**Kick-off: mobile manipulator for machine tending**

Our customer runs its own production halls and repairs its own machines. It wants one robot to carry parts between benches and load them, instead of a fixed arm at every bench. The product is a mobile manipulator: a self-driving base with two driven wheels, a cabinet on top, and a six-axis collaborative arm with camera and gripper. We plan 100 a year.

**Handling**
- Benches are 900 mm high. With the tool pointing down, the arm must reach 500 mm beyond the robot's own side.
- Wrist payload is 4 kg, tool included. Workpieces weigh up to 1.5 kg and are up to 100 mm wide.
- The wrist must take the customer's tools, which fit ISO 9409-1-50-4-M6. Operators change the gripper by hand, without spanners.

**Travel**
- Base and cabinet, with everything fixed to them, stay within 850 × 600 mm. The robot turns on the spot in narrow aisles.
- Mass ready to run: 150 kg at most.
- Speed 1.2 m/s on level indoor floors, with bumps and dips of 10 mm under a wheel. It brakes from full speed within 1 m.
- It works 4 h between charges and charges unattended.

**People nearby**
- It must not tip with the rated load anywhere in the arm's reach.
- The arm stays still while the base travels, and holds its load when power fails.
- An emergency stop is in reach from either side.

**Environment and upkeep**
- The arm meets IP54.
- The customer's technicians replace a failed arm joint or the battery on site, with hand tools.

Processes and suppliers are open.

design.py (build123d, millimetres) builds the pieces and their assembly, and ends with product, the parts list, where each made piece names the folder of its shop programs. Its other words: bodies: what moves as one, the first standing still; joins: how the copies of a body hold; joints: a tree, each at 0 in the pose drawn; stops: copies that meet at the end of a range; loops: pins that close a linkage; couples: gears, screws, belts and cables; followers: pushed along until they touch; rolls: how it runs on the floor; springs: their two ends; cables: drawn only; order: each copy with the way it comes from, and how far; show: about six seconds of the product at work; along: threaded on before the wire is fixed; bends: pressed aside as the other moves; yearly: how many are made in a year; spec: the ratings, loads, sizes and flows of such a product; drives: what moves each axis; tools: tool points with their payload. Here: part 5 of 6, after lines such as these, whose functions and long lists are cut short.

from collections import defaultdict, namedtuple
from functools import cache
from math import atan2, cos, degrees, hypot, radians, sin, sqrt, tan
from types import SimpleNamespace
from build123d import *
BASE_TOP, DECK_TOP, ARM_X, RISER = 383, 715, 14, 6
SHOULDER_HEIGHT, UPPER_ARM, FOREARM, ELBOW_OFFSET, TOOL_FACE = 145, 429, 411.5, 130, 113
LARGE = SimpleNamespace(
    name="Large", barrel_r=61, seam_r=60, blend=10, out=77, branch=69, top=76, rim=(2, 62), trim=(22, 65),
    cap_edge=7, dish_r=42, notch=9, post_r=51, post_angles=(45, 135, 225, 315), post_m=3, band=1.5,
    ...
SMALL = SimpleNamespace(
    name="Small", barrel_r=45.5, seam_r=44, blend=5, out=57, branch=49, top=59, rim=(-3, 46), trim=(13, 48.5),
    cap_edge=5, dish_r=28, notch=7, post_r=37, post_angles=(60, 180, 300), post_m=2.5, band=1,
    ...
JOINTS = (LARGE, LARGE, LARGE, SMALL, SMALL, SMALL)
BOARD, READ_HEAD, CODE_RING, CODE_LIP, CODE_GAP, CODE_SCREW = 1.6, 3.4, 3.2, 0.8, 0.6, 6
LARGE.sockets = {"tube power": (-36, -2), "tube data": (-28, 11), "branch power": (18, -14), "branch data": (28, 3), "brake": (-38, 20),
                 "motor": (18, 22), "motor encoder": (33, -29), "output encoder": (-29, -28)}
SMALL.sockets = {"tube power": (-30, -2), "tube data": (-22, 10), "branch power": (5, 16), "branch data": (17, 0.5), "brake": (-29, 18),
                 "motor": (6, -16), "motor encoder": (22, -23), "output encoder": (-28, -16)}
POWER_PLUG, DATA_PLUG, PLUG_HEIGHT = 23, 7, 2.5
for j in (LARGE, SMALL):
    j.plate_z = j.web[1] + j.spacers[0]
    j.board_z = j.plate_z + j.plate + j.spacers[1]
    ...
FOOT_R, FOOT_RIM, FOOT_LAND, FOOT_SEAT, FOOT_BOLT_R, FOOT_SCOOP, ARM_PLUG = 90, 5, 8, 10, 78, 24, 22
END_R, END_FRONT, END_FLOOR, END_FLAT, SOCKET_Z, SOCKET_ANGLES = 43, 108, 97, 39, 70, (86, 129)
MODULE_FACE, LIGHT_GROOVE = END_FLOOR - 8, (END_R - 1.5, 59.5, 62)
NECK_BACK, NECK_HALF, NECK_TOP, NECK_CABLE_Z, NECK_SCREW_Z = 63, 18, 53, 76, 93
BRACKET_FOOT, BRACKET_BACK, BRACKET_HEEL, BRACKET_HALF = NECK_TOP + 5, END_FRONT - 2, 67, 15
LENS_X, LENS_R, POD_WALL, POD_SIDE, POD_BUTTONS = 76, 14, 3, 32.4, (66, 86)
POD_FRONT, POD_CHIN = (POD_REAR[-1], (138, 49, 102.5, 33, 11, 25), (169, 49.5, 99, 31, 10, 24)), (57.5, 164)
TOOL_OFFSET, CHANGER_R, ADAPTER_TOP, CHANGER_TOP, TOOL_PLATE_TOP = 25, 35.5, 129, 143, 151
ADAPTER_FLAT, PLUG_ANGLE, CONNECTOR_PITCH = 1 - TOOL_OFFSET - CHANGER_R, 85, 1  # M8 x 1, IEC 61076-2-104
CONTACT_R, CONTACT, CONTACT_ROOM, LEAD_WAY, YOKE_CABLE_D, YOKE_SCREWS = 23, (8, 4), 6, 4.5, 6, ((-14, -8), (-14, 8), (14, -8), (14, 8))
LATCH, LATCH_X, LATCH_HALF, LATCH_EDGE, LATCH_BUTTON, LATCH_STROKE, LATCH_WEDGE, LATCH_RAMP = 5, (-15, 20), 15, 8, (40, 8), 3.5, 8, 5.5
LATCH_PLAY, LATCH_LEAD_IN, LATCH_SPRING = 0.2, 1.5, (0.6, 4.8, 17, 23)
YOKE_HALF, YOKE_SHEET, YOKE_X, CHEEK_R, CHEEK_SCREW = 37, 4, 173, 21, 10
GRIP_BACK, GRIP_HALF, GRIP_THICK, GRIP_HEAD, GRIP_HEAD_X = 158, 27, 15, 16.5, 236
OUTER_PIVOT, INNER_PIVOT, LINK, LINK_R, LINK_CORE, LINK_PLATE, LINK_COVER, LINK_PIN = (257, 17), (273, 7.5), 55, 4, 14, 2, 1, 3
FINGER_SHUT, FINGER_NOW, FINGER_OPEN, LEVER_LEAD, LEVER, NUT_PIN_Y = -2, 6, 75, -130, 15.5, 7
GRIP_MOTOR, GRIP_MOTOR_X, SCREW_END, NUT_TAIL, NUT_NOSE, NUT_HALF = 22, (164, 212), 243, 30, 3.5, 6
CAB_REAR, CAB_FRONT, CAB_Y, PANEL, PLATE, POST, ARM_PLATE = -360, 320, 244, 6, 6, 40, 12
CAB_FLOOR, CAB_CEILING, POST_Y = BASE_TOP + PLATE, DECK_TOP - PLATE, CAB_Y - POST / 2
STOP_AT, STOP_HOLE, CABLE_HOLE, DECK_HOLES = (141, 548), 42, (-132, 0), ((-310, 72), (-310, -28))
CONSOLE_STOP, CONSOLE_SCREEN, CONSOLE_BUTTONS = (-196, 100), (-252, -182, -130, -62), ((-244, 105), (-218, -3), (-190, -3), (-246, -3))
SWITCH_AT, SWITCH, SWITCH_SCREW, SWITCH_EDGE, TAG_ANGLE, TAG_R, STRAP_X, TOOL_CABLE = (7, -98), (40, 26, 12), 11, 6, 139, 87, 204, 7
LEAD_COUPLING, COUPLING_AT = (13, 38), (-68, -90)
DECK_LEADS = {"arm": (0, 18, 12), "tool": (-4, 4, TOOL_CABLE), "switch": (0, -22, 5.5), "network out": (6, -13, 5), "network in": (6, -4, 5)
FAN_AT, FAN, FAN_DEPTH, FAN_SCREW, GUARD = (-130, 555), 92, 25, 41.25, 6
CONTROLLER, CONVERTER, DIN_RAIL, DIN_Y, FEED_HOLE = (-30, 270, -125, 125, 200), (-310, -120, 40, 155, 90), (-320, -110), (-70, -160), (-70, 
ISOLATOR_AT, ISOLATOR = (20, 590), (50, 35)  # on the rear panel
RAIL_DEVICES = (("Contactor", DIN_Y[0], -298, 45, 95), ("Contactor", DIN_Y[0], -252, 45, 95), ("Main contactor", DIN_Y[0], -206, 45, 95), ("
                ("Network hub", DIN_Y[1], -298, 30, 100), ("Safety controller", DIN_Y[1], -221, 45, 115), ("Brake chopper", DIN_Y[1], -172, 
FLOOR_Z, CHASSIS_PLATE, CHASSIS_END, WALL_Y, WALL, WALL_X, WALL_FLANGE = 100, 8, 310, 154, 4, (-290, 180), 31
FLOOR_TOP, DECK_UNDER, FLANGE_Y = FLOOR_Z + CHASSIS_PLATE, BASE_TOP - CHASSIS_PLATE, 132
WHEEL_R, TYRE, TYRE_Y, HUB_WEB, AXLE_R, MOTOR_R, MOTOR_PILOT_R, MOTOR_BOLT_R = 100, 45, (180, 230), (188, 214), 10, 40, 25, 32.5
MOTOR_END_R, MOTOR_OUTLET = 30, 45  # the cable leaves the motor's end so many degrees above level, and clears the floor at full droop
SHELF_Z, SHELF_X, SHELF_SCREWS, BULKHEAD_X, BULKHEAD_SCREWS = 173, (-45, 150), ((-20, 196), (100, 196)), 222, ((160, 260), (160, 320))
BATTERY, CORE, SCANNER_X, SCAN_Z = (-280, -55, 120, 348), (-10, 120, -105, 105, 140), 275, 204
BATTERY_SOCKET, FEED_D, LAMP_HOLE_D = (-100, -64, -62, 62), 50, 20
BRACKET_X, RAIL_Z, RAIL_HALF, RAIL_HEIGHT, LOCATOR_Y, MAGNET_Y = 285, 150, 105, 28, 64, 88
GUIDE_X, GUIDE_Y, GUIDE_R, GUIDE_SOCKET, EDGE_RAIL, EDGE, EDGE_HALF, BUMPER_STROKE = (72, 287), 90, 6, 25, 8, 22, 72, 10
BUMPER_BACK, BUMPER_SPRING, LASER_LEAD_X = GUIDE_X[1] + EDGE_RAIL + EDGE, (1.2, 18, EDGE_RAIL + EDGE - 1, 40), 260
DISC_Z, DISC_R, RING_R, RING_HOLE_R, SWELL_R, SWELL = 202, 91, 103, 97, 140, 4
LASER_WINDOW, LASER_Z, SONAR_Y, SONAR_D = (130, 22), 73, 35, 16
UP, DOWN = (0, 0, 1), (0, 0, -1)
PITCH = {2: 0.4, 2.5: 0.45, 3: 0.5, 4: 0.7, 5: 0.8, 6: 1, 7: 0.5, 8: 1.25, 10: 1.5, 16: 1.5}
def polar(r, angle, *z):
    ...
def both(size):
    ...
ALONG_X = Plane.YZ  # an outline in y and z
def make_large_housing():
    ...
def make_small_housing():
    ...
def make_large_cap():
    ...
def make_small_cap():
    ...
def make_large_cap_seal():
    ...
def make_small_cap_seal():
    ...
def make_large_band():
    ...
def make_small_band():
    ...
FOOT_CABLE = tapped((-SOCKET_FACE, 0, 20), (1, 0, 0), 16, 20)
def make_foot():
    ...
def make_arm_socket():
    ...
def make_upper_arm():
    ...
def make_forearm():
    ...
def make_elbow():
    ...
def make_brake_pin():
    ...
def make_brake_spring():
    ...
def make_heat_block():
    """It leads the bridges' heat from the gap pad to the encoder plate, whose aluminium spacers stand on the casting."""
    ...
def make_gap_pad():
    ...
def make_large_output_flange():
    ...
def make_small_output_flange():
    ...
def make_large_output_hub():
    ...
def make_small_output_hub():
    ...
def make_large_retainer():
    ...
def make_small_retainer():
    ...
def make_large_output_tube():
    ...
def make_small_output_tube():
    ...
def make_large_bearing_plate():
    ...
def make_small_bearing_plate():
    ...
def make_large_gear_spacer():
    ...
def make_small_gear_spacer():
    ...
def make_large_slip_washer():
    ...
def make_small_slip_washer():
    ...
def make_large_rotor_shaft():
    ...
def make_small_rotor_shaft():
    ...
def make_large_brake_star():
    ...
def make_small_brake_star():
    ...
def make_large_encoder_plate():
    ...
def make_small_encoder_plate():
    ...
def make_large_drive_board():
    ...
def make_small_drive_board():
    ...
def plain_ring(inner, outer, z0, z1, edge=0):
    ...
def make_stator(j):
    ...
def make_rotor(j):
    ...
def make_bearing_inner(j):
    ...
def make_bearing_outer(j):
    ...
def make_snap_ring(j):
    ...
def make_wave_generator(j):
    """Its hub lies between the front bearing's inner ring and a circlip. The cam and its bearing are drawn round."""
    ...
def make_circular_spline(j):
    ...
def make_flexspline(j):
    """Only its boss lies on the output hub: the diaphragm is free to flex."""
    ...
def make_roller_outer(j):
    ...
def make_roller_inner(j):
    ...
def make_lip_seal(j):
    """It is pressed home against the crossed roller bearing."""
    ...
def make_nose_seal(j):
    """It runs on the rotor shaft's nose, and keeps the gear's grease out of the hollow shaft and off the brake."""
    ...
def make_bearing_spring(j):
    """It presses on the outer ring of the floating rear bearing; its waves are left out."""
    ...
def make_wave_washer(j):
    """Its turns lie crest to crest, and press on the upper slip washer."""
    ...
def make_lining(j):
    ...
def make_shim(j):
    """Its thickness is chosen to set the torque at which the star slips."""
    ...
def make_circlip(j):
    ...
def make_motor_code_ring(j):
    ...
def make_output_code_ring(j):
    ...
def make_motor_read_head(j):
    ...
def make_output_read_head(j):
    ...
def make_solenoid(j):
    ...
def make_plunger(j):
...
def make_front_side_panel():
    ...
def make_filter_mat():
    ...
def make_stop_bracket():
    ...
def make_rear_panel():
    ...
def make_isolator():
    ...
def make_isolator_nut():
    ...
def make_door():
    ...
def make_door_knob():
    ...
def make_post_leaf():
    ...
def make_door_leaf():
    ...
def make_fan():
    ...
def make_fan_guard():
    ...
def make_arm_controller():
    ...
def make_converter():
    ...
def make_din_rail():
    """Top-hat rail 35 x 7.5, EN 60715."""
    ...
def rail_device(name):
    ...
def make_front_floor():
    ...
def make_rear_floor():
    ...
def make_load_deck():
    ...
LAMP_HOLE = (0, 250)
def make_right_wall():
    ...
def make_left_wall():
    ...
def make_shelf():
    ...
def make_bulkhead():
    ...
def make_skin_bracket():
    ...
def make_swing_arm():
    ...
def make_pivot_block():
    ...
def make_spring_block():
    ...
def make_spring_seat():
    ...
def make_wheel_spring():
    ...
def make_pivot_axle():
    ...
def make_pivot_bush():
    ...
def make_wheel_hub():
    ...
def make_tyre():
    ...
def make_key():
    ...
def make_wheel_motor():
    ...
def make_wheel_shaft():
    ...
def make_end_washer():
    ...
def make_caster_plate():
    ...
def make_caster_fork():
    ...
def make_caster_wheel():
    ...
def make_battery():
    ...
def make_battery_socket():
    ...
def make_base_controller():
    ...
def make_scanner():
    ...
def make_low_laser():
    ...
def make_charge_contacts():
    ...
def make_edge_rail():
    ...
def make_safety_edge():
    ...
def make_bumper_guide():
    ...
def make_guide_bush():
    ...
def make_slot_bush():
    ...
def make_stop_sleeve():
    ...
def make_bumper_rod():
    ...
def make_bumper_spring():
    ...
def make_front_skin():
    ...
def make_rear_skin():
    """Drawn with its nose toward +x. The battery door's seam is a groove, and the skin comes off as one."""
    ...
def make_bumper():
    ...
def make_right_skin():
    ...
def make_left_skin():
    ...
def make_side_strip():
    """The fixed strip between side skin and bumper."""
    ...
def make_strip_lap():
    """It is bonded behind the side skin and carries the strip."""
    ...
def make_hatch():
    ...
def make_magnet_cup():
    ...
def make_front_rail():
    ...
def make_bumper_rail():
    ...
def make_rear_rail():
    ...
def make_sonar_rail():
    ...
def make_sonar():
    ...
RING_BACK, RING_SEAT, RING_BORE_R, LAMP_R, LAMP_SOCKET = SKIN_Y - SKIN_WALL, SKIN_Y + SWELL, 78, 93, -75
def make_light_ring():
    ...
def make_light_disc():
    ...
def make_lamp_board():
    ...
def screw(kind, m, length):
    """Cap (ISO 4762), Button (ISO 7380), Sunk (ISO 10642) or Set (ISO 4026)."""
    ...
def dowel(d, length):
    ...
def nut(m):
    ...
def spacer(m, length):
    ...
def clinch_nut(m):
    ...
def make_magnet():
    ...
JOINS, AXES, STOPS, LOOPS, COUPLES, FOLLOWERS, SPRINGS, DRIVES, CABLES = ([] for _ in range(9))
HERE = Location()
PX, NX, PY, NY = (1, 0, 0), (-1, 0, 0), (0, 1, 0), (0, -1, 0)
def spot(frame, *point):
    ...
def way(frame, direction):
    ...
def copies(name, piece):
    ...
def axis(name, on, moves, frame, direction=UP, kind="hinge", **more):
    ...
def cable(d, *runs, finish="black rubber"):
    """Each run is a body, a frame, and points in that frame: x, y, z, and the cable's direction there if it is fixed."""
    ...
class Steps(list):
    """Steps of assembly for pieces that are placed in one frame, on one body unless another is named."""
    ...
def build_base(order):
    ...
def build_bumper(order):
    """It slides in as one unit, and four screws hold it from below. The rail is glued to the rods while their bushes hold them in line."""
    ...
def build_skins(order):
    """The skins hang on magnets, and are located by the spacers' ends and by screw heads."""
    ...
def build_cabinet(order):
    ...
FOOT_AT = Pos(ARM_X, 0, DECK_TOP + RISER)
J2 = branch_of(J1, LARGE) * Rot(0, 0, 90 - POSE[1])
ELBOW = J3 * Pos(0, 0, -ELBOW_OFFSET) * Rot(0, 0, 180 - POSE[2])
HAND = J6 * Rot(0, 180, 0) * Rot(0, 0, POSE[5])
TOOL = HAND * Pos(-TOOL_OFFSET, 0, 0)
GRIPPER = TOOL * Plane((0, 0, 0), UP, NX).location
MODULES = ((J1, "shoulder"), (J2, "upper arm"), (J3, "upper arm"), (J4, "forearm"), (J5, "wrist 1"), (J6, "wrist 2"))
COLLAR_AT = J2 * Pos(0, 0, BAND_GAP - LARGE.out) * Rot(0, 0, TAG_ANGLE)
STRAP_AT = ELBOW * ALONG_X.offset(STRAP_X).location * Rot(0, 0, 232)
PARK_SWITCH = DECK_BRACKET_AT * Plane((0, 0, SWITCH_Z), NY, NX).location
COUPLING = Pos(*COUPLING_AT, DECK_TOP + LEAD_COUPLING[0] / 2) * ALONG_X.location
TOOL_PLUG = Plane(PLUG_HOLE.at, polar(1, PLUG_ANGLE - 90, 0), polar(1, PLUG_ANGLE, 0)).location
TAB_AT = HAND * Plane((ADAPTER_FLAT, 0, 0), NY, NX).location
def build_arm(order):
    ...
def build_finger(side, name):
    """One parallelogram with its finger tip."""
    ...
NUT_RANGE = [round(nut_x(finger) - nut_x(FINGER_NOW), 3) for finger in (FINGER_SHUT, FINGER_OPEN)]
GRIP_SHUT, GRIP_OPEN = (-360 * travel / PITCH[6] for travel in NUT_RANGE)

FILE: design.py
def build_tool():
    steps, gripper, works = Steps(TOOL, "hand"), Steps(GRIPPER, "hand"), Steps(GRIPPER, "grip nut")
    flange, in_tool = TOOL.inverse() * HAND, GRIPPER.inverse() * TOOL
    steps.fit("Tool adapter", UP, 10, flange)
    steps.screws("Cap", 6, 16, ADAPTER_BOLTS, flange)
    tab = steps.fit("Cable tab", NX, 20, TOOL.inverse() * TAB_AT)
    steps.screws("Button", 3, 8, TAB_HOLES, TOOL.inverse() * TAB_AT)
    steps.wrap("Cable tie", TOOL.inverse() * TAB_AT * Pos(0, *TIE_AT), "tied", tie=tab)
    unit = Steps(TOOL, "hand")
    changer = unit.fit("Changer", UP, 20)
    for hole, length in zip(KEY_HOLES, (24, 16)):  # the longer one also clocks the tool
        unit.dowels(4, length, DOWN, [Pos(*hole.at[:2], ADAPTER_TOP - 6)], press=changer)
    unit.fit("Tool contacts", UP, 20, Plane(CONTACT_SEATS[0].at, z_dir=DOWN).location, glue=changer)
    latch, spring_at = unit.fit("Changer latch", DOWN, 20, body="tool latch"), Plane((SPRING_WALL, 0, LATCH_Z + LATCH / 2), z_dir=PX).location
    spring = unit.fit("Latch spring", DOWN, 20, spring_at)
    steps.group("changer", unit, UP, 20)
    steps.screws("Cap", 5, 16, CHANGER_BOLTS)
    steps.fit("Tool plug", polar(1, PLUG_ANGLE, 0), 20, TOOL_PLUG)

    shell = gripper.fit("Gripper shell", DOWN, 20, Rot(180, 0, 0))
    pins = gripper.dowels(LINK_PIN, 28, UP, [Pos(x, y, -14) for x, y in GRIP_PINS], press=shell)
    nut_at = Pos(nut_x(FINGER_NOW), 0, 0)
    drive_nut = works.fit("Drive nut", UP, 20, nut_at)
    works.dowels(LINK_PIN, 18, UP, [nut_at * Pos(0, y, -9) for y in both(NUT_PIN_Y)], press=drive_nut)
    motor, lead_screw = works.part("Gripper motor", body="hand"), works.part("Lead screw", ALONG_X.location, "grip screw")
    works.put([motor, lead_screw], NX, 40)
    for side, name in ((1, "near"), (-1, "far")):
        works.group(f"{name} finger", build_finger(side, name), polar(-1, side * (FINGER_NOW + LEVER_LEAD), 0), 30)
    gripper.group("grip works", works, UP, 40)
    for half, place in ((gripper.fit("Gripper shell", UP, 30), HERE), (shell, Rot(180, 0, 0))):
        gripper.screws("Cap", 3, 16, SHELL_SCREWS, place)
        gripper.screws("Set", 3, 4, [GREASE_PORT], place)
        gripper.fit("Gripper cover", way(place, UP), 10, place, glue=half)
    mount, yoke = Steps(TOOL, "hand"), Rot(0, 0, 90)
    mount.fit("Tool contacts", DOWN, 20, Pos(CONTACT_SEATS[1].at), glue=mount.fit("Tool plate", UP, 20))
    mount.grommet(YOKE_CABLE_D, YOKE_SHEET, (0, 0, TOOL_PLATE_TOP + YOKE_SHEET), UP, mount.fit("Gripper yoke", UP, 20, yoke))
    mount.screws("Button", 5, 12, YOKE_HOLES, yoke)
    gripper.group("gripper mount", mount, NX, 60)
    gripper.fit_all("Cheek disc", UP, 50, [Plane((YOKE_X, side * GRIP_HALF, 0), UP, (0, side, 0)).location for side in both(1)])
    gripper.screws("Button", 4, 16, CHEEK_HOLES, in_tool * yoke)
    steps.group("gripper", gripper, UP, 60)
    steps[-1]["aside"] = {latch: [LATCH_STROKE * v for v in way(TOOL, NX)]}

    axis("tool latch", "hand", "tool latch", TOOL * Pos(0, 0, LATCH_Z + LATCH / 2), NX, "slide", range=[0, LATCH_STROKE])
    STOPS.extend({"joint": "tool latch", "at": end, "between": [latch, other]} for end, other in ((0, "Tool plate-1"), (LATCH_STROKE, changer)))
    SPRINGS.append({"copy": spring, "from": ["hand", spot(TOOL * spring_at, 0, 0, 0)], "to": ["tool latch", spot(TOOL * spring_at, 0, 0, LATCH_SPRING[2])]})
    axis("grip", "hand", "grip screw", GRIPPER * Pos(GRIP_MOTOR_X[1], 0, 0), PX, range=[GRIP_OPEN, GRIP_SHUT])
    axis("grip nut", "hand", "grip nut", GRIPPER * nut_at, PX, "slide", range=NUT_RANGE)
    COUPLES.append({"follows": "grip nut", "drive": "grip", "ratio": -PITCH[6] / 360, "between": [drive_nut, lead_screw]})
    STOPS.extend({"joint": "grip nut", "at": end, "between": [drive_nut, other]} for end, other in zip(NUT_RANGE, (shell, pins[-1])))
    DRIVES.append({"joint": "grip", "by": [motor, lead_screw], "rated": 0.3, "peak": 0.4, "speed": 3000})
    return steps


def build_park_switch(order):
    """With the arm folded, the tag on J2 hangs 6 mm over the switch on the deck, and the base may travel."""
    order.fit("Deck bracket", UP, 40, DECK_BRACKET_AT)
    order.screws("Button", 4, 8, DECK_BRACKET_HOLES[:2], DECK_BRACKET_AT)
    order.fit("Park switch", NY, 40, PARK_SWITCH)
    order.screws("Button", 4, 16, SWITCH_HOLES, PARK_SWITCH)
    order.fit("Lead coupling", UP, 20, COUPLING, rests="Middle deck-1")
    order.come_along((NX, 120))
    steps, carrier, tag_z = Steps(COLLAR_AT, "upper arm"), Steps(COLLAR_AT, "upper arm"), CARRIER_TOP - CARRIER_WALL
    half = carrier.fit("Actuator carrier", PX, 20)
    carrier.fit("Park tag", PX, 30, Plane((TAG_R, 0, tag_z), PY, DOWN).location)
    carrier.screws("Cap", 4, 22, CARRIER_HOLES)
    carrier.fit_all("Nut M4", DOWN, 10, [Pos(*h.at[:2], tag_z - SWITCH[2]) * Rot(180, 0, 0) for h in CARRIER_HOLES])
    steps.group("actuator", carrier, PX, 28)
    steps.come_along((UP, 220))
    JOINS.append([half, "Large housing-2", "clamp"])
    steps.fit("Collar half", NX, 16, clamp="Large housing-2")
    steps.come_along((DOWN, 6), (NX, 160))
    for hole, outward in zip(EAR_HOLES, (NY, PY)):
        steps.screws("Cap", 4, 22, [hole], travel=24)
        steps.come_along((UP, 220))
        steps.fit("Nut M4", NX, 6, Plane(hole.at, z_dir=NX).offset(hole.depth).location)
        steps.come_along((outward, 35), (UP, 220))
    order.extend(steps)


ORDER = Steps()
for build in (build_base, build_cabinet, build_arm, build_park_switch, build_bumper, build_skins):
    build(ORDER)


# ================================================================ cables
def backward(points):
    """The same run from its other end."""
    return [(*p[:3], *(tuple(-v for v in direction) for direction in p[3:])) for p in reversed(points)]


def pair(body, frame, apart, *points):
    """Two thin leads side by side."""
    for side, colour in ((-0.5, "red"), (0.5, "black")):
        cable(0.9, (body, frame * Pos(Vector(apart) * side), *points), finish=f"{colour} rubber")


def plug_end(j, name, across=0):
    x, y = j.sockets[name]
    return x + (DATA_PLUG if "data" in name else POWER_PLUG), y + across, j.board_z + BOARD + PLUG_HEIGHT


def plug_run(j, name, across=0):
    """From a socket's pins straight out through its plug."""
    end = plug_end(j, name, across)
    return [(j.sockets[name][0] + 2, *end[1:], PX), (*end, PX)]


def bus_plug(j, core, side):
    return plug_run(j, f"{side} {'data' if core == 2 else 'power'}", (-2.5, 2.5, 0)[core])


def tube_run(j, core):
    """From the mouth of the output tube to the drive board."""
    y, plug = (core - 1) * (j.wires[0] + 0.3), bus_plug(j, core, "tube")
    return [(0, y, j.socket - j.out, UP), (2, y, plug[0][2] - 3.5 * j.wires[core], UP), *backward(plug)]


def branch_run(j, core):
    """From the drive board past its flat and round the motor's wall into the branch."""
    plug, bend, wall = bus_plug(j, core, "branch"), 3.2 * j.wires[0], j.wall_r
    y, z = plug[0][1:3]
    return [*plug, (plug_end(j, "branch power")[0] + bend, 0.9 * y, z - bend, DOWN), (wall - 3, 0.6 * y, j.web[1] + 7, (3, 0, -4)),
            (j.branch + j.socket - bend, (core - 1) * (j.wires[0] + 0.3), bend + 3, (1, 0, -4))]


def camera_run(j):
    """The camera's line passes the drive board by, from the mouth of the output tube into the branch."""
    y, over = 2 * (j.wires[0] + 0.3), j.board_z + BOARD + 7.5
    return [(-2.5, 0, j.socket - j.out, UP), (-1.5, 2, j.tube_end, UP), (9, y + 2, over, PX), (j.chord - 3, y + 2, over, PX),
            *((x, y, z, heading) for x, _, z, heading in branch_run(j, 2)[2:])]


def wire_module(j, frame, body):
    under_board, wall, hole_z, head_r = j.board_z - 2, j.wall_r, j.stack[1] + 2.2, j.code_r + 2
    plug = lambda name, heading: (*j.sockets[name], under_board, heading)
    motor_y, sensor_y, onward, bend = j.sockets["motor"][1], j.sockets["motor encoder"][1], polar(1, 25, 0), 3.2 * j.phase
    for phase in (-1, 0, 1):
        (x, y, z), apart = plug_end(j, "motor", 3.5 * phase), phase * (j.phase + 0.2)
        cable(j.phase, (body, frame, (j.stator_r - 3, apart, hole_z, PX), (wall, apart, hole_z, PX), (wall + 9, 0.35 * motor_y + apart, hole_z + 7, (0, motor_y, 40)),
                        (wall - 3, 0.65 * motor_y + apart, j.web[1] + 7), (x + bend, y, z - bend, UP), *backward(plug_run(j, "motor", 3.5 * phase))), finish="orange rubber")
    cable(1.4, (body, frame, (*polar(head_r, 295, j.plate_z - 2), onward), (j.chord - 1, sensor_y, j.plate_z - 2, PX),
                (j.chord + 4, sensor_y, (j.plate_z + under_board) / 2 - 1, UP), plug("motor encoder", NX)), finish="grey rubber")
    cable(1.4, (body, frame, (*polar(head_r, 235, j.plate_z + j.plate + 2), polar(1, 145, 0)), plug("output encoder", NX)), finish="grey rubber")
    coil, start = Vector(polar(j.pin_r, j.pin_angle, j.board_z + 7)), Vector(*j.sockets["brake"], j.board_z + BOARD + 1)
    heading = (start - coil).normalized()
    pair(body, frame, (1.4, 0, 0), (*(coil + heading * j.solenoid[0] / 2), tuple(heading)), (*start, tuple(heading)))


def wire_arm():
    for j, (frame, body) in zip(JOINTS, MODULES):
        wire_module(j, frame, body)
    for core, colour in enumerate(("black", "red", "green")):  # return on pin 1 and 48 V on pin 2 of each XT30 socket, and the fieldbus
        def through(n, run, sense):
            points = run(JOINTS[n - 1], core)
            return (*MODULES[n - 1][::-1], *(points if sense > 0 else backward(points)))
        y, large, small, finish = 4 * (core - 1), LARGE.wires[core], SMALL.wires[core], f"{colour} rubber"
        cable(large, ("chassis", FOOT_AT, (FOOT_CABLE.at[0] + FOOT_CABLE.depth, y, FOOT_CABLE.at[2], PX)), through(1, tube_run, 1), finish=finish)
        cable(large, through(1, branch_run, 1), through(2, tube_run, 1), finish=finish)
        cable(large, through(2, branch_run, 1), ("upper arm", J2, (110, y, -8, PX), (UPPER_ARM - 110, -y, -8, PX)), through(3, branch_run, -1), finish=finish)
        cable(small, through(3, tube_run, -1), ("forearm", ELBOW, (45, y, 0, PX), (FOREARM - 85, y, 6, PX)), through(4, branch_run, -1), finish=finish)
        for n in (4, 5):
            cable(small, through(n, tube_run, -1), through(n + 1, branch_run, -1), finish=finish)
        cable(small, through(6, tube_run, -1), ("hand", HAND, (-6, y, MODULE_FACE, UP)), finish=finish)
    # The camera's coaxial line has an in-line plug under each cap, and is drawn in one length
    runs = [(body, frame, *(camera_run(j) if n < 2 else backward(camera_run(j)))) for n, (j, (frame, body)) in enumerate(zip(JOINTS, MODULES))]
    cable(1.8, ("chassis", FOOT_AT, (FOOT_CABLE.at[0] + FOOT_CABLE.depth, 0, FOOT_CABLE.at[2] + 4, PX)), *runs[:2], ("upper arm", J2, (110, 0, -4, PX), (UPPER_ARM - 110, 0, -4, PX)),
          runs[2], ("forearm", ELBOW, (45, 0, 3, PX), (FOREARM - 85, 0, 9, PX)), *runs[3:], ("hand", HAND, (-1, 0, MODULE_FACE, UP)), finish="blue rubber")


def wire_hand():
    def through_neck(y, z):
        return (14, y, MODULE_FACE, DOWN), (28, y, NECK_CABLE_Z + z, PX), (BRACKET_FOOT, y, NECK_CABLE_Z + z, PX)

    cable(3.5, ("hand", HAND, *through_neck(0, 2), (LENS_X, 0, END_FRONT - 8, UP), (LENS_X, 0, END_FRONT + 2, UP)))
    pair("hand", HAND, PY, (LENS_X + 10.8, 0, 142, UP), (LENS_X + 13, 0, POD_FRONT[-1][0] - 6, UP))
    for plane, (y, z) in zip(pod_buttons(), ((-2, -3), (-3.5, -1), (2, -3), (3.5, -1), (0, -3.5))):
        pair("hand", HAND, (0, 0.7, 0.7), *through_neck(y, z), (*plane.offset(-5).origin, tuple(plane.z_dir)))
    pair("hand", HAND, PY, (-16, 0, MODULE_FACE, DOWN), (-29, 0, LIGHT_HOLE.at[2], NX), (*LIGHT_HOLE.at, NX))
    for a in SOCKET_ANGLES:
        cable(2.5, ("hand", HAND, (*polar(16, a, MODULE_FACE), DOWN), (*polar(END_R - 11, a, SOCKET_Z), polar(1, a, 0))), finish="grey rubber")
    z, radial = TOOL_PLATE_TOP - 2, TOOL * Rot(0, 0, PLUG_ANGLE)
    cable(2, ("hand", radial, (0, 0, GRIP_MOTOR_X[0], DOWN), (0, 0, z + 6, DOWN), (6, 0, z, PX), (CONTACT_R - 5, 0, z, PX), (CONTACT_R, 0, CHANGER_TOP + CONTACT[1], (1, 0, -1))))
    pair("hand", radial, PY, (CONTACT_R, 0, CHANGER_TOP - CONTACT[1], DOWN), (CHANGER_R - 6, 0, PLUG_HOLE.at[2] - 1, PX))


def terminal(name, side, across=0, copy=0):
    """A terminal on the right (-1) or left (1) shoulder of a unit on the rail."""
    y, x, width, height = [size for unit, *size in RAIL_DEVICES if unit == name][copy]
    return x + width / 2 + across, y + 33 * side, CAB_FLOOR + height - 20, UP


def lead(d, start, *rest, colour="grey"):
    """A fixed cable; the directions at both its ends point away from what it joins."""
    cable(d, ("chassis", HERE, start, *rest[:-1], *backward(rest[-1:])), finish=f"{colour} rubber")


def arm_port(y, z):
    return CONTROLLER[0], y, z, NX


def deck_pass(name):
    x, y, _ = DECK_LEADS[name]
    return CABLE_HOLE[0] + x, CABLE_HOLE[1] + y, CAB_CEILING - 4, UP


def wire_deck():
    hole_x = CABLE_HOLE[0]
    lead(12, arm_port(18, 570), deck_pass("arm"), (ARM_X + FOOT_CABLE.at[0] - ARM_PLUG, 0, DECK_TOP + RISER + FOOT_CABLE.at[2], NX), colour="black")
    # The tool cable hangs in free loops; while it is fitted, the controller keeps the joints within its slack.
    cable(TOOL_CABLE, ("chassis", HERE, arm_port(4, 550), deck_pass("tool"), (-155, 5, 770), (-136, 22, 822), (-98, 45, 845), (-55, 66, 840)),
          ("shoulder", HERE, (15, 84, 828), (80, 50, 812), (92, -20, 793), (45, -66, 780)),
          ("shoulder", HERE, (-3, -75, 797), (-32, -85, 829), (-61, -98, 888)), ("upper arm", HERE, (-71, -103, 950), (-61, -100, 1019), (-27, -85, 1088), (28, -50, 1149)),
          ("forearm", HERE, (166, 45, 1276)), ("forearm", STRAP_AT, (STRAP_EYE, 0, 0, UP)), ("forearm", HERE, (296, 112, 1349), (339, 102, 1323)),
          ("wrist 1", HERE, (397, 90, 1279), (454, 85, 1262)), ("wrist 2", HERE, (502, 80, 1272), (546, 74, 1310)), ("hand", HERE, (570, 70, 1371)),
          ("hand", TAB_AT, (18.7, 113, 26, DOWN), (18.7, 113, 14, DOWN)), ("hand", TOOL, (-27, -34, 120), (8, -43, 132), (48, -28, 136), (64, 10, 136), (52, 38, 136)),
          ("hand", TOOL * TOOL_PLUG, (24, 0, 12, NX)))
    cable(5.5, ("chassis", HERE, terminal("Safety controller", 1), (-165, -70, 610), deck_pass("switch"), (hole_x + 8, -36, 739), (-98, -70, 761), (-59, -96, 756)),
          ("chassis", PARK_SWITCH, (-SWITCH[0] / 2, 12, SWITCH[2] / 2, PX)))
    coil = [polar(FOOT_R + 11, 230 + 36 * k, 12 + 0.55 * k) for k in range(1, 18)]
    cable(5, ("chassis", HERE, terminal("Network hub", 1, -8), (-210, -60, 630), deck_pass("network out"), (hole_x + 14, -52, 732)),
          ("chassis", COUPLING, (0, 0, 0, UP), (0, 0, LEAD_COUPLING[1], UP)), ("chassis", FOOT_AT * Pos(0, 11, 0), *coil),
          ("chassis", HERE, (-90, 22, 765), *backward([arm_port(-8, 565), deck_pass("network in")])), finish="#c8cacc rubber")

def wire_cabinet():
    converter = lambda x: (x, CONVERTER[2], CAB_FLOOR + 78, NY)
    feed = lambda x, y: (FEED_HOLE[0] + x, FEED_HOLE[1] + y, BASE_TOP, UP)
    base_top = lambda y: (CORE[0], y, SHELF_Z + CORE[4] - 8, NX)
    stop = lambda side, z: (STOP_AT[0], side * (CAB_Y - 36), STOP_AT[1] + z, (0, -side, 0))
    top_stop = lambda x: (CONSOLE_STOP[0] + x, CONSOLE_STOP[1], DECK_TOP - 31, DOWN)

    def bridge(d, start, end, colour):
        lead(d, start, ((start[0] + end[0]) / 2, (start[1] + end[1]) / 2, max(start[2], end[2]) + 36), end, colour=colour)

    isolator = lambda y, z: (CAB_REAR + ISOLATOR[1], ISOLATOR_AT[0] + y, ISOLATOR_AT[1] + z, PX)
    lead(8, (*feed(-8, -10)[:2], DECK_UNDER, UP), feed(-8, -10), (-84, -8, 500), (-170, 8, 590), isolator(-12, 10), colour="red")
    lead(8, isolator(12, 10), (-150, 60, 580), (-62, 22, 470), *backward([feed(12, 15)]), (-34, 18, 350), (CORE[0] + 8, 22, SHELF_Z + CORE[4], UP), colour="red")
    lead(8, isolator(12, -10), (-190, 0, 550), terminal("Fuse holder", 1), colour="red")
    bridge(8, terminal("Fuse holder", -1), terminal("Main contactor", -1, -12), "red")
    lead(8, terminal("Main contactor", 1), (-183, -10, 492, PY), converter(-183), colour="red")
    lead(8, (*feed(-8, 10)[:2], DECK_UNDER, UP), feed(-8, 10), (-78, 38, 440), (CONVERTER[1], 65, CAB_FLOOR + 70, PX), colour="black")
    lead(5, converter(-220), (-220, -12, 486), terminal("Contactor", 1, 10, 1), colour="red")
    bridge(5, terminal("Contactor", -1, 10, 1), terminal("Contactor", -1, 10), "red")
    lead(5, terminal("Contactor", 1, 10), (-160, -45, 528, PX), arm_port(-45, 528), colour="red")
    lead(5, (CONVERTER[1], 100, CAB_FLOOR + 70, PX), arm_port(100, 470), colour="black")
    lead(6, terminal("Brake chopper", 1), (-110, -110, 520, PX), arm_port(-110, 520), colour="black")
    for across, coil in ((-19, terminal("Contactor", -1, -14)), (-14, terminal("Contactor", -1, -14, 1)), (19, terminal("Main contactor", 1, 16))):
        bridge(3, terminal("Safety controller", 1, across), coil, "blue")
    for y, end in ((-12, terminal("Safety controller", -1, -12)), (-4, terminal("Network hub", -1))):
        lead(5, base_top(y), feed(12, y), (-75, y - 50, 530), (-170, y - 150, 560 - y), end)
    scanner = (BULKHEAD_X, -7, 275, NX), (150, -20, 322), (0, -7, 335, NX), feed(19, -7), (-58, -80, 500), (-140, -180, 545)
    edge = (GUIDE_X[1] + EDGE_RAIL / 2, 60, RAIL_Z + 12, UP), (250, 66, 184, NX), (170, 60, 240), (120, 30, 335), (0, 1, 337, NX), feed(19, 1), (-50, -72, 505), (-130, -180, 538)
    for run, across in ((scanner, 0), (edge, 12)):
        lead(4, *run, terminal("Safety controller", -1, across), colour="yellow")
    lead(6, terminal("Safety controller", 1, 13), (-150, -100, 535), arm_port(-88, 545), colour="yellow")  # emergency stop, safeguard stop, and "parked" back
    lead(4, terminal("Network hub", 1, 8), (-200, -40, 550), arm_port(-28, 550), colour="red")
    lead(6, base_top(8), feed(12, 8), (-85, 40, 560), (-218, 30, DECK_TOP - 30, DOWN))
    for side in both(1):
        lead(5, terminal("Safety controller", 1, 7 * side), (-170, side * 110 - 30, 625), (-30, side * 168, 560), (95, side * 168, STOP_AT[1] - 5, PX), stop(side, -5), colour="yellow")
        lead(5, stop(side, 5), (105, side * 160, 590), (-20, side * 120, 630), (-140, 100 + (side - 1) * 20, 635), top_stop(5 * side), colour="yellow")
    lead(3, (CAB_REAR + 12, FAN_AT[0] + FAN / 2, FAN_AT[1] + 20, PY), (CAB_REAR + 40, -60, FAN_AT[1] + 20, PX), arm_port(-60, 575), colour="black")


def wire_base():
    front = lambda y, z: (CORE[1], y, z, PX)
    flank = lambda side, x, z: (x, side * CORE[3], z, (0, side, 0))
    ahead, above = polar(MOTOR_END_R, MOTOR_OUTLET)
    for side, name, colour in ((-1, "right", "red"), (1, "left", "black")):
        lead(5, (-240, 12 * side, 82, PX), (-60, 12 * side, 85), (130, 12 * side, 152), (178, 12 * side, 190, UP), front(12 * side, 225), colour=colour)
        cable(9, (f"{name} swing arm", HERE, (ahead, 37 * side, WHEEL_R + above, (ahead, 0, above))),
              ("chassis", HERE, (130, 37 * side, 153), (178, 37 * side, 190, UP), *backward([front(37 * side, 225)])))
        y = side * SONAR_Y
        lead(2, (-308, y, RAIL_Z, PX), (-297, y, RAIL_Z + 10, UP), (-297, y, RAIL_Z + 22, UP), (-294, side * 115, 240), (-250, side * 136, 260, PX), (0, side * 136, 280, PX), flank(side, 40, 280))
        lead(4, (LAMP_SOCKET, side * (RING_BACK - BOARD), DISC_Z, (0, -side, 0)), (LAMP_HOLE[0], side * (WALL_Y + 4), LAMP_HOLE[1], (0, -side, 0)), flank(side, LAMP_HOLE[0] + 8, LAMP_HOLE[1]))
    lead(7, (BULKHEAD_X, 0, 275, NX), front(0, 280))
    lead(4, (LASER_LEAD_X, 0, FLOOR_Z, UP), (236, 0, 150), (196, 0, 200, UP), front(0, 245))
    lead(8, (BATTERY_SOCKET[1], 52, BATTERY[3] + 14, PX), (CORE[0] + 8, 52, SHELF_Z + CORE[4], UP), colour="black")


for wire in (wire_arm, wire_hand, wire_deck, wire_cabinet, wire_base):
    wire()


if __name__ == "__main__":
    assembly = Compound(children=[
        *copies("Front floor", make_front_floor()),  # Front floor
        *copies("Right wall", make_right_wall()),  # Right wall
        *copies("Clinch nut M6", clinch_nut(6)),  # Clinch nut M6
        *copies("Grommet 20x4", grommet(20, 4)),  # Grommet 20x4
        *copies("Spacer M6x80", spacer(6, 80)),  # Spacer M6x80
        *copies("Nut M6", nut(6)),  # Nut M6
        *copies("Rear floor", make_rear_floor()),  # Rear floor
        *copies("Cap screw M6x12", screw("Cap", 6, 12)),  # Cap screw M6x12
        *copies("Left wall", make_left_wall()),  # Left wall
        *copies("Pivot axle", make_pivot_axle()),  # Pivot axle
        *copies("Pivot block", make_pivot_block()),  # Pivot block
        *copies("Cap screw M6x16", screw("Cap", 6, 16)),  # Cap screw M6x16
        *copies("Caster plate", make_caster_plate()),  # Caster plate
        *copies("Caster fork", make_caster_fork()),  # Caster fork
        *copies("Caster wheel", make_caster_wheel()),  # Caster wheel
        *copies("Low laser", make_low_laser()),  # Low laser
        *copies("Cap screw M5x10", screw("Cap", 5, 10)),  # Cap screw M5x10
        *copies("Charge contacts", make_charge_contacts()),  # Charge contacts
        *copies("Spring block", make_spring_block()),  # Spring block
        *copies("Spring seat", make_spring_seat()),  # Spring seat
        *copies("Swing arm", make_swing_arm()),  # Swing arm
        *copies("Pivot bush", make_pivot_bush()),  # Pivot bush
        *copies("Dowel 8x28", dowel(8, 28)),  # Dowel 8x28
        *copies("Wheel motor", make_wheel_motor()),  # Wheel motor
        *copies("Wheel shaft", make_wheel_shaft()),  # Wheel shaft
        *copies("Cap screw M5x30", screw("Cap", 5, 30)),  # Cap screw M5x30
        *copies("Key", make_key()),  # Key
        *copies("Wheel hub", make_wheel_hub()),  # Wheel hub
        *copies("Tyre", make_tyre()),  # Tyre
        *copies("End washer", make_end_washer()),  # End washer
        *copies("Wheel spring", make_wheel_spring()),  # Wheel spring
        *copies("Shelf", make_shelf()),  # Shelf
        *copies("Clinch nut M5", clinch_nut(5)),  # Clinch nut M5
        *copies("Base controller", make_base_controller()),  # Base controller
        *copies("Cap screw M5x8", screw("Cap", 5, 8)),  # Cap screw M5x8
        *copies("Bulkhead", make_bulkhead()),  # Bulkhead
        *copies("Scanner", make_scanner()),  # Scanner
        *copies("Load deck", make_load_deck()),  # Load deck
        *copies("Battery socket", make_battery_socket()),  # Battery socket
        *copies("Cap screw M5x25", screw("Cap", 5, 25)),  # Cap screw M5x25
        *copies("Sunk screw M6x16", screw("Sunk", 6, 16)),  # Sunk screw M6x16
        *copies("Battery", make_battery()),  # Battery
        *copies("Skin bracket", make_skin_bracket()),  # Skin bracket
        *copies("Nut M5", nut(5)),  # Nut M5
        *copies("Button screw M5x8", screw("Button", 5, 8)),  # Button screw M5x8
        *copies("Cabinet floor", make_cabinet_floor()),  # Cabinet floor
        *copies("Corner post", make_corner_post()),  # Corner post
        *copies("Hinge post", make_hinge_post()),  # Hinge post
        *copies("Middle post", make_middle_post()),  # Middle post
        *copies("Sunk screw M6x25", screw("Sunk", 6, 25)),  # Sunk screw M6x25
        *copies("Frame rail", make_frame_rail()),  # Frame rail
        *copies("Stop bracket", make_stop_bracket()),  # Stop bracket
        *copies("Stop button", make_stop_button()),  # Stop button
        *copies("Stop nut", make_stop_nut()),  # Stop nut
        *copies("Cap screw M8x16", screw("Cap", 8, 16)),  # Cap screw M8x16
        *copies("Grommet 50x14", grommet(50, 14)),  # Grommet 50x14
        *copies("Arm controller", make_arm_controller()),  # Arm controller
        *copies("Converter", make_converter()),  # Converter
        *copies("DIN rail", make_din_rail()),  # DIN rail
        *copies("Contactor", rail_device("Contactor")),  # Contactor
        *copies("Main contactor", rail_device("Main contactor")),  # Main contactor
        *copies("Fuse holder", rail_device("Fuse holder")),  # Fuse holder
        *copies("Network hub", rail_device("Network hub")),  # Network hub
        *copies("Safety controller", rail_device("Safety controller")),  # Safety controller
        *copies("Brake chopper", rail_device("Brake chopper")),  # Brake chopper
        *copies("Button screw M5x6", screw("Button", 5, 6)),  # Button screw M5x6
        *copies("Arm plate", make_arm_plate()),  # Arm plate
        *copies("Sunk screw M6x30", screw("Sunk", 6, 30)),  # Sunk screw M6x30
        *copies("Rear deck", make_rear_deck()),  # Rear deck
        *copies("Deck grommet", make_deck_grommet()),  # Deck grommet
        *copies("Middle deck", make_middle_deck()),  # Middle deck
        *copies("Front deck", make_front_deck()),  # Front deck
        *copies("Sunk screw M5x16", screw("Sunk", 5, 16)),  # Sunk screw M5x16
        *copies("Console plate", make_console_plate()),  # Console plate
        *copies("Button screw M4x10", screw("Button", 4, 10)),  # Button screw M4x10
        *copies("Brake button", make_console_button()),  # Brake button
        *copies("Off button", make_console_button()),  # Off button
        *copies("On button", make_console_button()),  # On button
        *copies("Key switch", make_console_button()),  # Key switch
        *copies("Console", make_console()),  # Console
        *copies("Display", make_display()),  # Display
        *copies("Button screw M3x6", screw("Button", 3, 6)),  # Button screw M3x6
        *copies("Rear side panel", make_rear_side_panel()),  # Rear side panel
        *copies("Filter mat", make_filter_mat()),  # Filter mat
        *copies("Front side panel", make_front_side_panel()),  # Front side panel
        *copies("Button screw M5x16", screw("Button", 5, 16)),  # Button screw M5x16
        *copies("Rear panel", make_rear_panel()),  # Rear panel
        *copies("Isolator", make_isolator()),  # Isolator
        *copies("Isolator nut", make_isolator_nut()),  # Isolator nut
        *copies("Fan", make_fan()),  # Fan
        *copies("Fan guard", make_fan_guard()),  # Fan guard
        *copies("Button screw M4x20", screw("Button", 4, 20)),  # Button screw M4x20
        *copies("Button screw M4x12", screw("Button", 4, 12)),  # Button screw M4x12
        *copies("Set screw M5x10", screw("Set", 5, 10)),  # Set screw M5x10
        *copies("Door", make_door()),  # Door
        *copies("Door knob", make_door_knob()),  # Door knob
        *copies("Door leaf", make_door_leaf()),  # Door leaf
        *copies("Post leaf", make_post_leaf()),  # Post leaf
        *copies("Cap screw M5x16", screw("Cap", 5, 16)),  # Cap screw M5x16
        *copies("Dowel 6x30", dowel(6, 30)),  # Dowel 6x30
        *copies("Riser", make_riser()),  # Riser
        *copies("Foot", make_foot()),  # Foot
        *copies("Dowel 4x10", dowel(4, 10)),  # Dowel 4x10
        *copies("Cap screw M10x35", screw("Cap", 10, 35)),  # Cap screw M10x35
        *copies("Arm socket", make_arm_socket()),  # Arm socket
        *copies("Large housing", make_large_housing()),  # Large housing
        *copies("Large stator", make_stator(LARGE)),  # Large stator
        *copies("Large bearing spring", make_bearing_spring(LARGE)),  # Large bearing spring
        *copies("Large rotor shaft", make_large_rotor_shaft()),  # Large rotor shaft
        *copies("Large rotor", make_rotor(LARGE)),  # Large rotor
        *copies("Large bearing inner ring", make_bearing_inner(LARGE)),  # Large bearing inner ring
        *copies("Large bearing outer ring", make_bearing_outer(LARGE)),  # Large bearing outer ring
        *copies("Large bearing plate", make_large_bearing_plate()),  # Large bearing plate
        *copies("Large snap ring", make_snap_ring(LARGE)),  # Large snap ring
        *copies("Large wave generator", make_wave_generator(LARGE)),  # Large wave generator
        *copies("Large circlip", make_circlip(LARGE)),  # Large circlip
        *copies("Dowel 4x16", dowel(4, 16)),  # Dowel 4x16
        *copies("Large gear spacer", make_large_gear_spacer()),  # Large gear spacer
        *copies("Large roller inner ring", make_roller_inner(LARGE)),  # Large roller inner ring
        *copies("Large roller outer ring", make_roller_outer(LARGE)),  # Large roller outer ring
        *copies("Large output hub", make_large_output_hub()),  # Large output hub
        *copies("Large flexspline", make_flexspline(LARGE)),  # Large flexspline
        *copies("Large circular spline", make_circular_spline(LARGE)),  # Large circular spline
        *copies("Cap screw M4x12", screw("Cap", 4, 12)),  # Cap screw M4x12
        *copies("Large retainer", make_large_retainer()),  # Large retainer
        *copies("Cap screw M4x50", screw("Cap", 4, 50)),  # Cap screw M4x50
        *copies("Large lip seal", make_lip_seal(LARGE)),  # Large lip seal
        *copies("Large output flange", make_large_output_flange()),  # Large output flange
        *copies("Dowel 5x24", dowel(5, 24)),  # Dowel 5x24
        *copies("Large nose seal", make_nose_seal(LARGE)),  # Large nose seal
        *copies("Large output tube", make_large_output_tube()),  # Large output tube
        *copies("Cap screw M5x20", screw("Cap", 5, 20)),  # Cap screw M5x20
        *copies("Brake spring", make_brake_spring()),  # Brake spring
        *copies("Brake pin", make_brake_pin()),  # Brake pin
        *copies("Large slip washer", make_large_slip_washer()),  # Large slip washer
        *copies("Large brake lining", make_lining(LARGE)),  # Large brake lining
        *copies("Large brake star", make_large_brake_star()),  # Large brake star
        *copies("Large wave washer", make_wave_washer(LARGE)),  # Large wave washer
        *copies("Large shim", make_shim(LARGE)),  # Large shim
        *copies("Large motor code ring", make_motor_code_ring(LARGE)),  # Large motor code ring
        *copies("Set screw M2x6", screw("Set", 2, 6)),  # Set screw M2x6
        *copies("Spacer M3x18", spacer(3, 18)),  # Spacer M3x18
        *copies("Large encoder plate", make_large_encoder_plate()),  # Large encoder plate
        *copies("Large tube bush", make_tube_bush(LARGE)),  # Large tube bush
        *copies("Heat block", make_heat_block()),  # Heat block
        *copies("Gap pad", make_gap_pad()),  # Gap pad
        *copies("Button screw M3x8", screw("Button", 3, 8)),  # Button screw M3x8
        *copies("Large motor read head", make_motor_read_head(LARGE)),  # Large motor read head
        *copies("Large output read head", make_output_read_head(LARGE)),  # Large output read head
        *copies("Cap screw M2x8", screw("Cap", 2, 8)),  # Cap screw M2x8
        *copies("Large solenoid", make_solenoid(LARGE)),  # Large solenoid
        *copies("Large plunger", make_plunger(LARGE)),  # Large plunger
        *copies("Large output code ring", make_output_code_ring(LARGE)),  # Large output code ring
        *copies("Grommet 19x5", grommet(19, 5)),  # Grommet 19x5
        *copies("Spacer M3x10", spacer(3, 10)),  # Spacer M3x10
        *copies("Large drive board", make_large_drive_board()),  # Large drive board
        *copies("Spacer M3x12", spacer(3, 12)),  # Spacer M3x12
        *copies("Sunk screw M4x10", screw("Sunk", 4, 10)),  # Sunk screw M4x10
        *copies("Large band", make_large_band()),  # Large band
        *copies("Upper arm", make_upper_arm()),  # Upper arm
        *copies("Elbow", make_elbow()),  # Elbow
        *copies("Dowel 4x8", dowel(4, 8)),  # Dowel 4x8
        *copies("Forearm", make_forearm()),  # Forearm
        *copies("Sunk screw M3x8", screw("Sunk", 3, 8)),  # Sunk screw M3x8
        *copies("Small band", make_small_band()),  # Small band
        *copies("Small housing", make_small_housing()),  # Small housing
        *copies("Small stator", make_stator(SMALL)),  # Small stator
        *copies("Small bearing spring", make_bearing_spring(SMALL)),  # Small bearing spring
        *copies("Small rotor shaft", make_small_rotor_shaft()),  # Small rotor shaft
        *copies("Small rotor", make_rotor(SMALL)),  # Small rotor
        *copies("Small bearing inner ring", make_bearing_inner(SMALL)),  # Small bearing inner ring
        *copies("Small bearing outer ring", make_bearing_outer(SMALL)),  # Small bearing outer ring
        *copies("Small bearing plate", make_small_bearing_plate()),  # Small bearing plate
        *copies("Small snap ring", make_snap_ring(SMALL)),  # Small snap ring
        *copies("Small wave generator", make_wave_generator(SMALL)),  # Small wave generator
        *copies("Small circlip", make_circlip(SMALL)),  # Small circlip
        *copies("Dowel 3x16", dowel(3, 16)),  # Dowel 3x16
        *copies("Small gear spacer", make_small_gear_spacer()),  # Small gear spacer
        *copies("Small roller inner ring", make_roller_inner(SMALL)),  # Small roller inner ring
        *copies("Small roller outer ring", make_roller_outer(SMALL)),  # Small roller outer ring
        *copies("Small output hub", make_small_output_hub()),  # Small output hub
        *copies("Small flexspline", make_flexspline(SMALL)),  # Small flexspline
        *copies("Cap screw M3x8", screw("Cap", 3, 8)),  # Cap screw M3x8
        *copies("Small circular spline", make_circular_spline(SMALL)),  # Small circular spline
        *copies("Small retainer", make_small_retainer()),  # Small retainer
        *copies("Cap screw M3x35", screw("Cap", 3, 35)),  # Cap screw M3x35
        *copies("Small lip seal", make_lip_seal(SMALL)),  # Small lip seal
        *copies("Small output flange", make_small_output_flange()),  # Small output flange
        *copies("Small nose seal", make_nose_seal(SMALL)),  # Small nose seal
        *copies("Small output tube", make_small_output_tube()),  # Small output tube
        *copies("Small slip washer", make_small_slip_washer()),  # Small slip washer
        *copies("Small brake lining", make_lining(SMALL)),  # Small brake lining
        *copies("Small brake star", make_small_brake_star()),  # Small brake star
        *copies("Small wave washer", make_wave_washer(SMALL)),  # Small wave washer
        *copies("Small shim", make_shim(SMALL)),  # Small shim
        *copies("Small motor code ring", make_motor_code_ring(SMALL)),  # Small motor code ring
        *copies("Spacer M2.5x15", spacer(2.5, 15)),  # Spacer M2.5x15
        *copies("Small encoder plate", make_small_encoder_plate()),  # Small encoder plate
        *copies("Small tube bush", make_tube_bush(SMALL)),  # Small tube bush
        *copies("Small motor read head", make_motor_read_head(SMALL)),  # Small motor read head
        *copies("Small output read head", make_output_read_head(SMALL)),  # Small output read head
        *copies("Small solenoid", make_solenoid(SMALL)),  # Small solenoid
        *copies("Small plunger", make_plunger(SMALL)),  # Small plunger
        *copies("Small output code ring", make_output_code_ring(SMALL)),  # Small output code ring
        *copies("Grommet 12x5", grommet(12, 5)),  # Grommet 12x5
        *copies("Spacer M2.5x10", spacer(2.5, 10)),  # Spacer M2.5x10
        *copies("Small drive board", make_small_drive_board()),  # Small drive board
        *copies("Spacer M2.5x8", spacer(2.5, 8)),  # Spacer M2.5x8
        *copies("End module", make_end_module()),  # End module
        *copies("Tool module", make_tool_module()),  # Tool module
        *copies("Indicator ring", make_indicator_ring()),  # Indicator ring
        *copies("Tool socket", make_tool_socket()),  # Tool socket
        *copies("Dowel 6x12", dowel(6, 12)),  # Dowel 6x12
        *copies("Large cap seal", make_large_cap_seal()),  # Large cap seal
        *copies("Large cap", make_large_cap()),  # Large cap
        *copies("Small cap seal", make_small_cap_seal()),  # Small cap seal
        *copies("Small cap", make_small_cap()),  # Small cap
        *copies("Button screw M2.5x8", screw("Button", 2.5, 8)),  # Button screw M2.5x8
        *copies("Camera neck", make_camera_neck()),  # Camera neck
        *copies("Camera bracket", make_camera_bracket()),  # Camera bracket
        *copies("Camera", make_camera()),  # Camera
        *copies("Cap screw M4x25", screw("Cap", 4, 25)),  # Cap screw M4x25
        *copies("Pod rear", make_pod_rear()),  # Pod rear
        *copies("Insert", plain_ring(1.5, 2, -6, 0)),  # Insert
        *copies("Pod button", make_pod_button()),  # Pod button
        *copies("Pod front", make_pod_front()),  # Pod front
        *copies("Ring light", make_ring_light()),  # Ring light
        *copies("Cap screw M3x60", screw("Cap", 3, 60)),  # Cap screw M3x60
        *copies("Tool adapter", make_tool_adapter()),  # Tool adapter
        *copies("Cable tab", make_cable_tab()),  # Cable tab
        *copies("Cable tie", make_cable_tie()),  # Cable tie
        *copies("Changer", make_changer()),  # Changer
        *copies("Dowel 4x24", dowel(4, 24)),  # Dowel 4x24
        *copies("Tool contacts", make_tool_contacts()),  # Tool contacts
        *copies("Changer latch", make_changer_latch()),  # Changer latch
        *copies("Latch spring", make_latch_spring()),  # Latch spring
        *copies("Tool plug", make_tool_plug()),  # Tool plug
        *copies("Gripper shell", make_gripper_shell()),  # Gripper shell
        *copies("Dowel 3x28", dowel(3, 28)),  # Dowel 3x28
        *copies("Drive nut", make_drive_nut()),  # Drive nut
        *copies("Dowel 3x18", dowel(3, 18)),  # Dowel 3x18
        *copies("Gripper motor", make_gripper_motor()),  # Gripper motor
        *copies("Lead screw", make_lead_screw()),  # Lead screw
        *copies("Finger tip", make_finger_tip()),  # Finger tip
        *copies("Dowel 3x20", dowel(3, 20)),  # Dowel 3x20
        *copies("Finger pad", make_finger_pad()),  # Finger pad
        *copies("Lever plate", make_lever_plate()),  # Lever plate
        *copies("Dowel 2x18", dowel(2, 18)),  # Dowel 2x18
        *copies("Link core", make_link_core()),  # Link core
        *copies("Link cover", make_link_cover()),  # Link cover
        *copies("Link plate", make_link_plate()),  # Link plate
        *copies("Cap screw M3x16", screw("Cap", 3, 16)),  # Cap screw M3x16
        *copies("Set screw M3x4", screw("Set", 3, 4)),  # Set screw M3x4
        *copies("Gripper cover", make_gripper_cover()),  # Gripper cover
        *copies("Tool plate", make_tool_plate()),  # Tool plate
        *copies("Gripper yoke", make_gripper_yoke()),  # Gripper yoke
        *copies("Grommet 6x4", grommet(6, 4)),  # Grommet 6x4
        *copies("Button screw M5x12", screw("Button", 5, 12)),  # Button screw M5x12
        *copies("Cheek disc", make_cheek_disc()),  # Cheek disc
        *copies("Button screw M4x16", screw("Button", 4, 16)),  # Button screw M4x16
        *copies("Strap", make_strap()),  # Strap
        *copies("Deck bracket", make_deck_bracket()),  # Deck bracket
        *copies("Button screw M4x8", screw("Button", 4, 8)),  # Button screw M4x8
        *copies("Park switch", make_park_switch()),  # Park switch
        *copies("Lead coupling", make_lead_coupling()),  # Lead coupling
        *copies("Actuator carrier", make_actuator_carrier()),  # Actuator carrier
        *copies("Park tag", make_park_switch()),  # Park tag
        *copies("Cap screw M4x22", screw("Cap", 4, 22)),  # Cap screw M4x22
        *copies("Nut M4", nut(4)),  # Nut M4
        *copies("Collar half", make_collar_half()),  # Collar half
        *copies("Bumper guide", make_bumper_guide()),  # Bumper guide
        *copies("Slot bush", make_slot_bush()),  # Slot bush
        *copies("Guide bush", make_guide_bush()),  # Guide bush
        *copies("Edge rail", make_edge_rail()),  # Edge rail
        *copies("Safety edge", make_safety_edge()),  # Safety edge
        *copies("Bumper", make_bumper()),  # Bumper
        *copies("Bumper rail", make_bumper_rail()),  # Bumper rail
        *copies("Bumper rod", make_bumper_rod()),  # Bumper rod
        *copies("Stop sleeve", make_stop_sleeve()),  # Stop sleeve
        *copies("Bumper spring", make_bumper_spring()),  # Bumper spring
        *copies("Front skin", make_front_skin()),  # Front skin
        *copies("Front rail", make_front_rail()),  # Front rail
        *copies("Magnet", make_magnet()),  # Magnet
        *copies("Rear skin", make_rear_skin()),  # Rear skin
        *copies("Rear rail", make_rear_rail()),  # Rear rail
        *copies("Sonar rail", make_sonar_rail()),  # Sonar rail
        *copies("Sonar", make_sonar()),  # Sonar
        *copies("Right skin", make_right_skin()),  # Right skin
        *copies("Magnet cup", make_magnet_cup()),  # Magnet cup
        *copies("Strip lap", make_strip_lap()),  # Strip lap
        *copies("Side strip", make_side_strip()),  # Side strip
        *copies("Light ring", make_light_ring()),  # Light ring
        *copies("Light disc", make_light_disc()),  # Light disc
        *copies("Lamp board", make_lamp_board()),  # Lamp board
        *copies("Hatch", make_hatch()),  # Hatch
        *copies("Left skin", make_left_skin()),  # Left skin
    ])

# Ratings
#   Large joints: 1.65 N m x 100 x 0.8 = 132 N m for good, 157 at 18 A; the gear bears a mean of 151 and peaks of 233. 3000 rpm give their speed.
#     At full reach, the arm and its rated 4 kg, tool included, put up to 125 N m on J2.
#   Small joints: the gear is rated 28 N m and bears peaks of 57; the motor gives 36 and 56. 3750 rpm give their speed.
#   Gears: the cam is pressed on its ground seat, and lies within 0.02 of the circular spline's axis (small: 0.03). The front bearing takes its thrust both ways.
#   Brakes: two linings at 180 N and a friction of 0.35 to 0.45 slip at 2.0 to 2.6 N m (small: 60 N, 0.47 to 0.6 N m); the shim sets 2.2 (0.5) on the bench.
#     That is 220 N m at the joint: J2 holds down to a friction of 0.22. A tenth of wear costs 6 N. Hub screws and dowels carry over 450 N m.
#     The pins rise only once the drives have stopped, and each drive then lays a spoke against its pin. After a loss of power at full speed, the star's 0.26 J
#     put 960 N on the pin: 1140 MPa in the spoke (small: 0.11 J, 700 N, 1060 MPa) of the 1400 that it bears, 350 MPa in the pin and 100 in its bore.
#     The pin's spring presses with 0.8 to 1.3 N. The 72 ohm coil gets 48 V for 0.1 s (3.9 N at full stroke, small: 2.3 N), then a quarter of that by pulses (2 W).
#   Changer: the latch's spring presses with 9 to 14 N; its wedge of 8 degrees locks itself, and can run on 2 to take up 0.28.
#   Gripper: 0.02 N m x 19 x 0.8 on the self-locking M6 screw gives 390 N at the nut and 42 N or more at a pad; its driver limits this to 40 N. It opens 110.
#   Base: each spring presses with 134 N, so each drive wheel carries 220 N and follows the floor 15 up and down. 775 degrees a second are 1.35 m/s; it backs at 0.3.
#     At a friction of 0.7 the tyres give 510 N of thrust and 220 N of braking, which pitches it with 80 of the 180 N m that lift the rear castors.
#     It gathers speed at 0.5 m/s2, and a safe stop 1 ramps down at 1.3 m/s2 (175 N, 1.05 s, 0.7 m).
#   Standing: at the nominal 135 kg plus load, the castors carry 915 N. With their trail turned inward they stay down against 145 N m sideways and 165 lengthwise;
#     the arm at rest, at full reach with its rated load in the fingers, tilts the base with at most 127 and 143. The tyres hold 63 N m of yaw.
#     The arm controller's safe limits keep weight, slewing and a 0.5 s stop together under 140 N m sideways, 155 lengthwise and 45 of yaw.
#     So J1 to J3 have their full speed only with the arm drawn in; at full reach with the rated load they run at 30 degrees a second.
#   Bumper: its springs hold it out with 20 N; the edge switches after 4 of the 10 mm of stroke. The guide is 212 long: at a bush friction of 0.2,
#     half of a push at the far corner reaches springs and edge.
product = {
    "name": "Mobile manipulator", "yearly": 100,
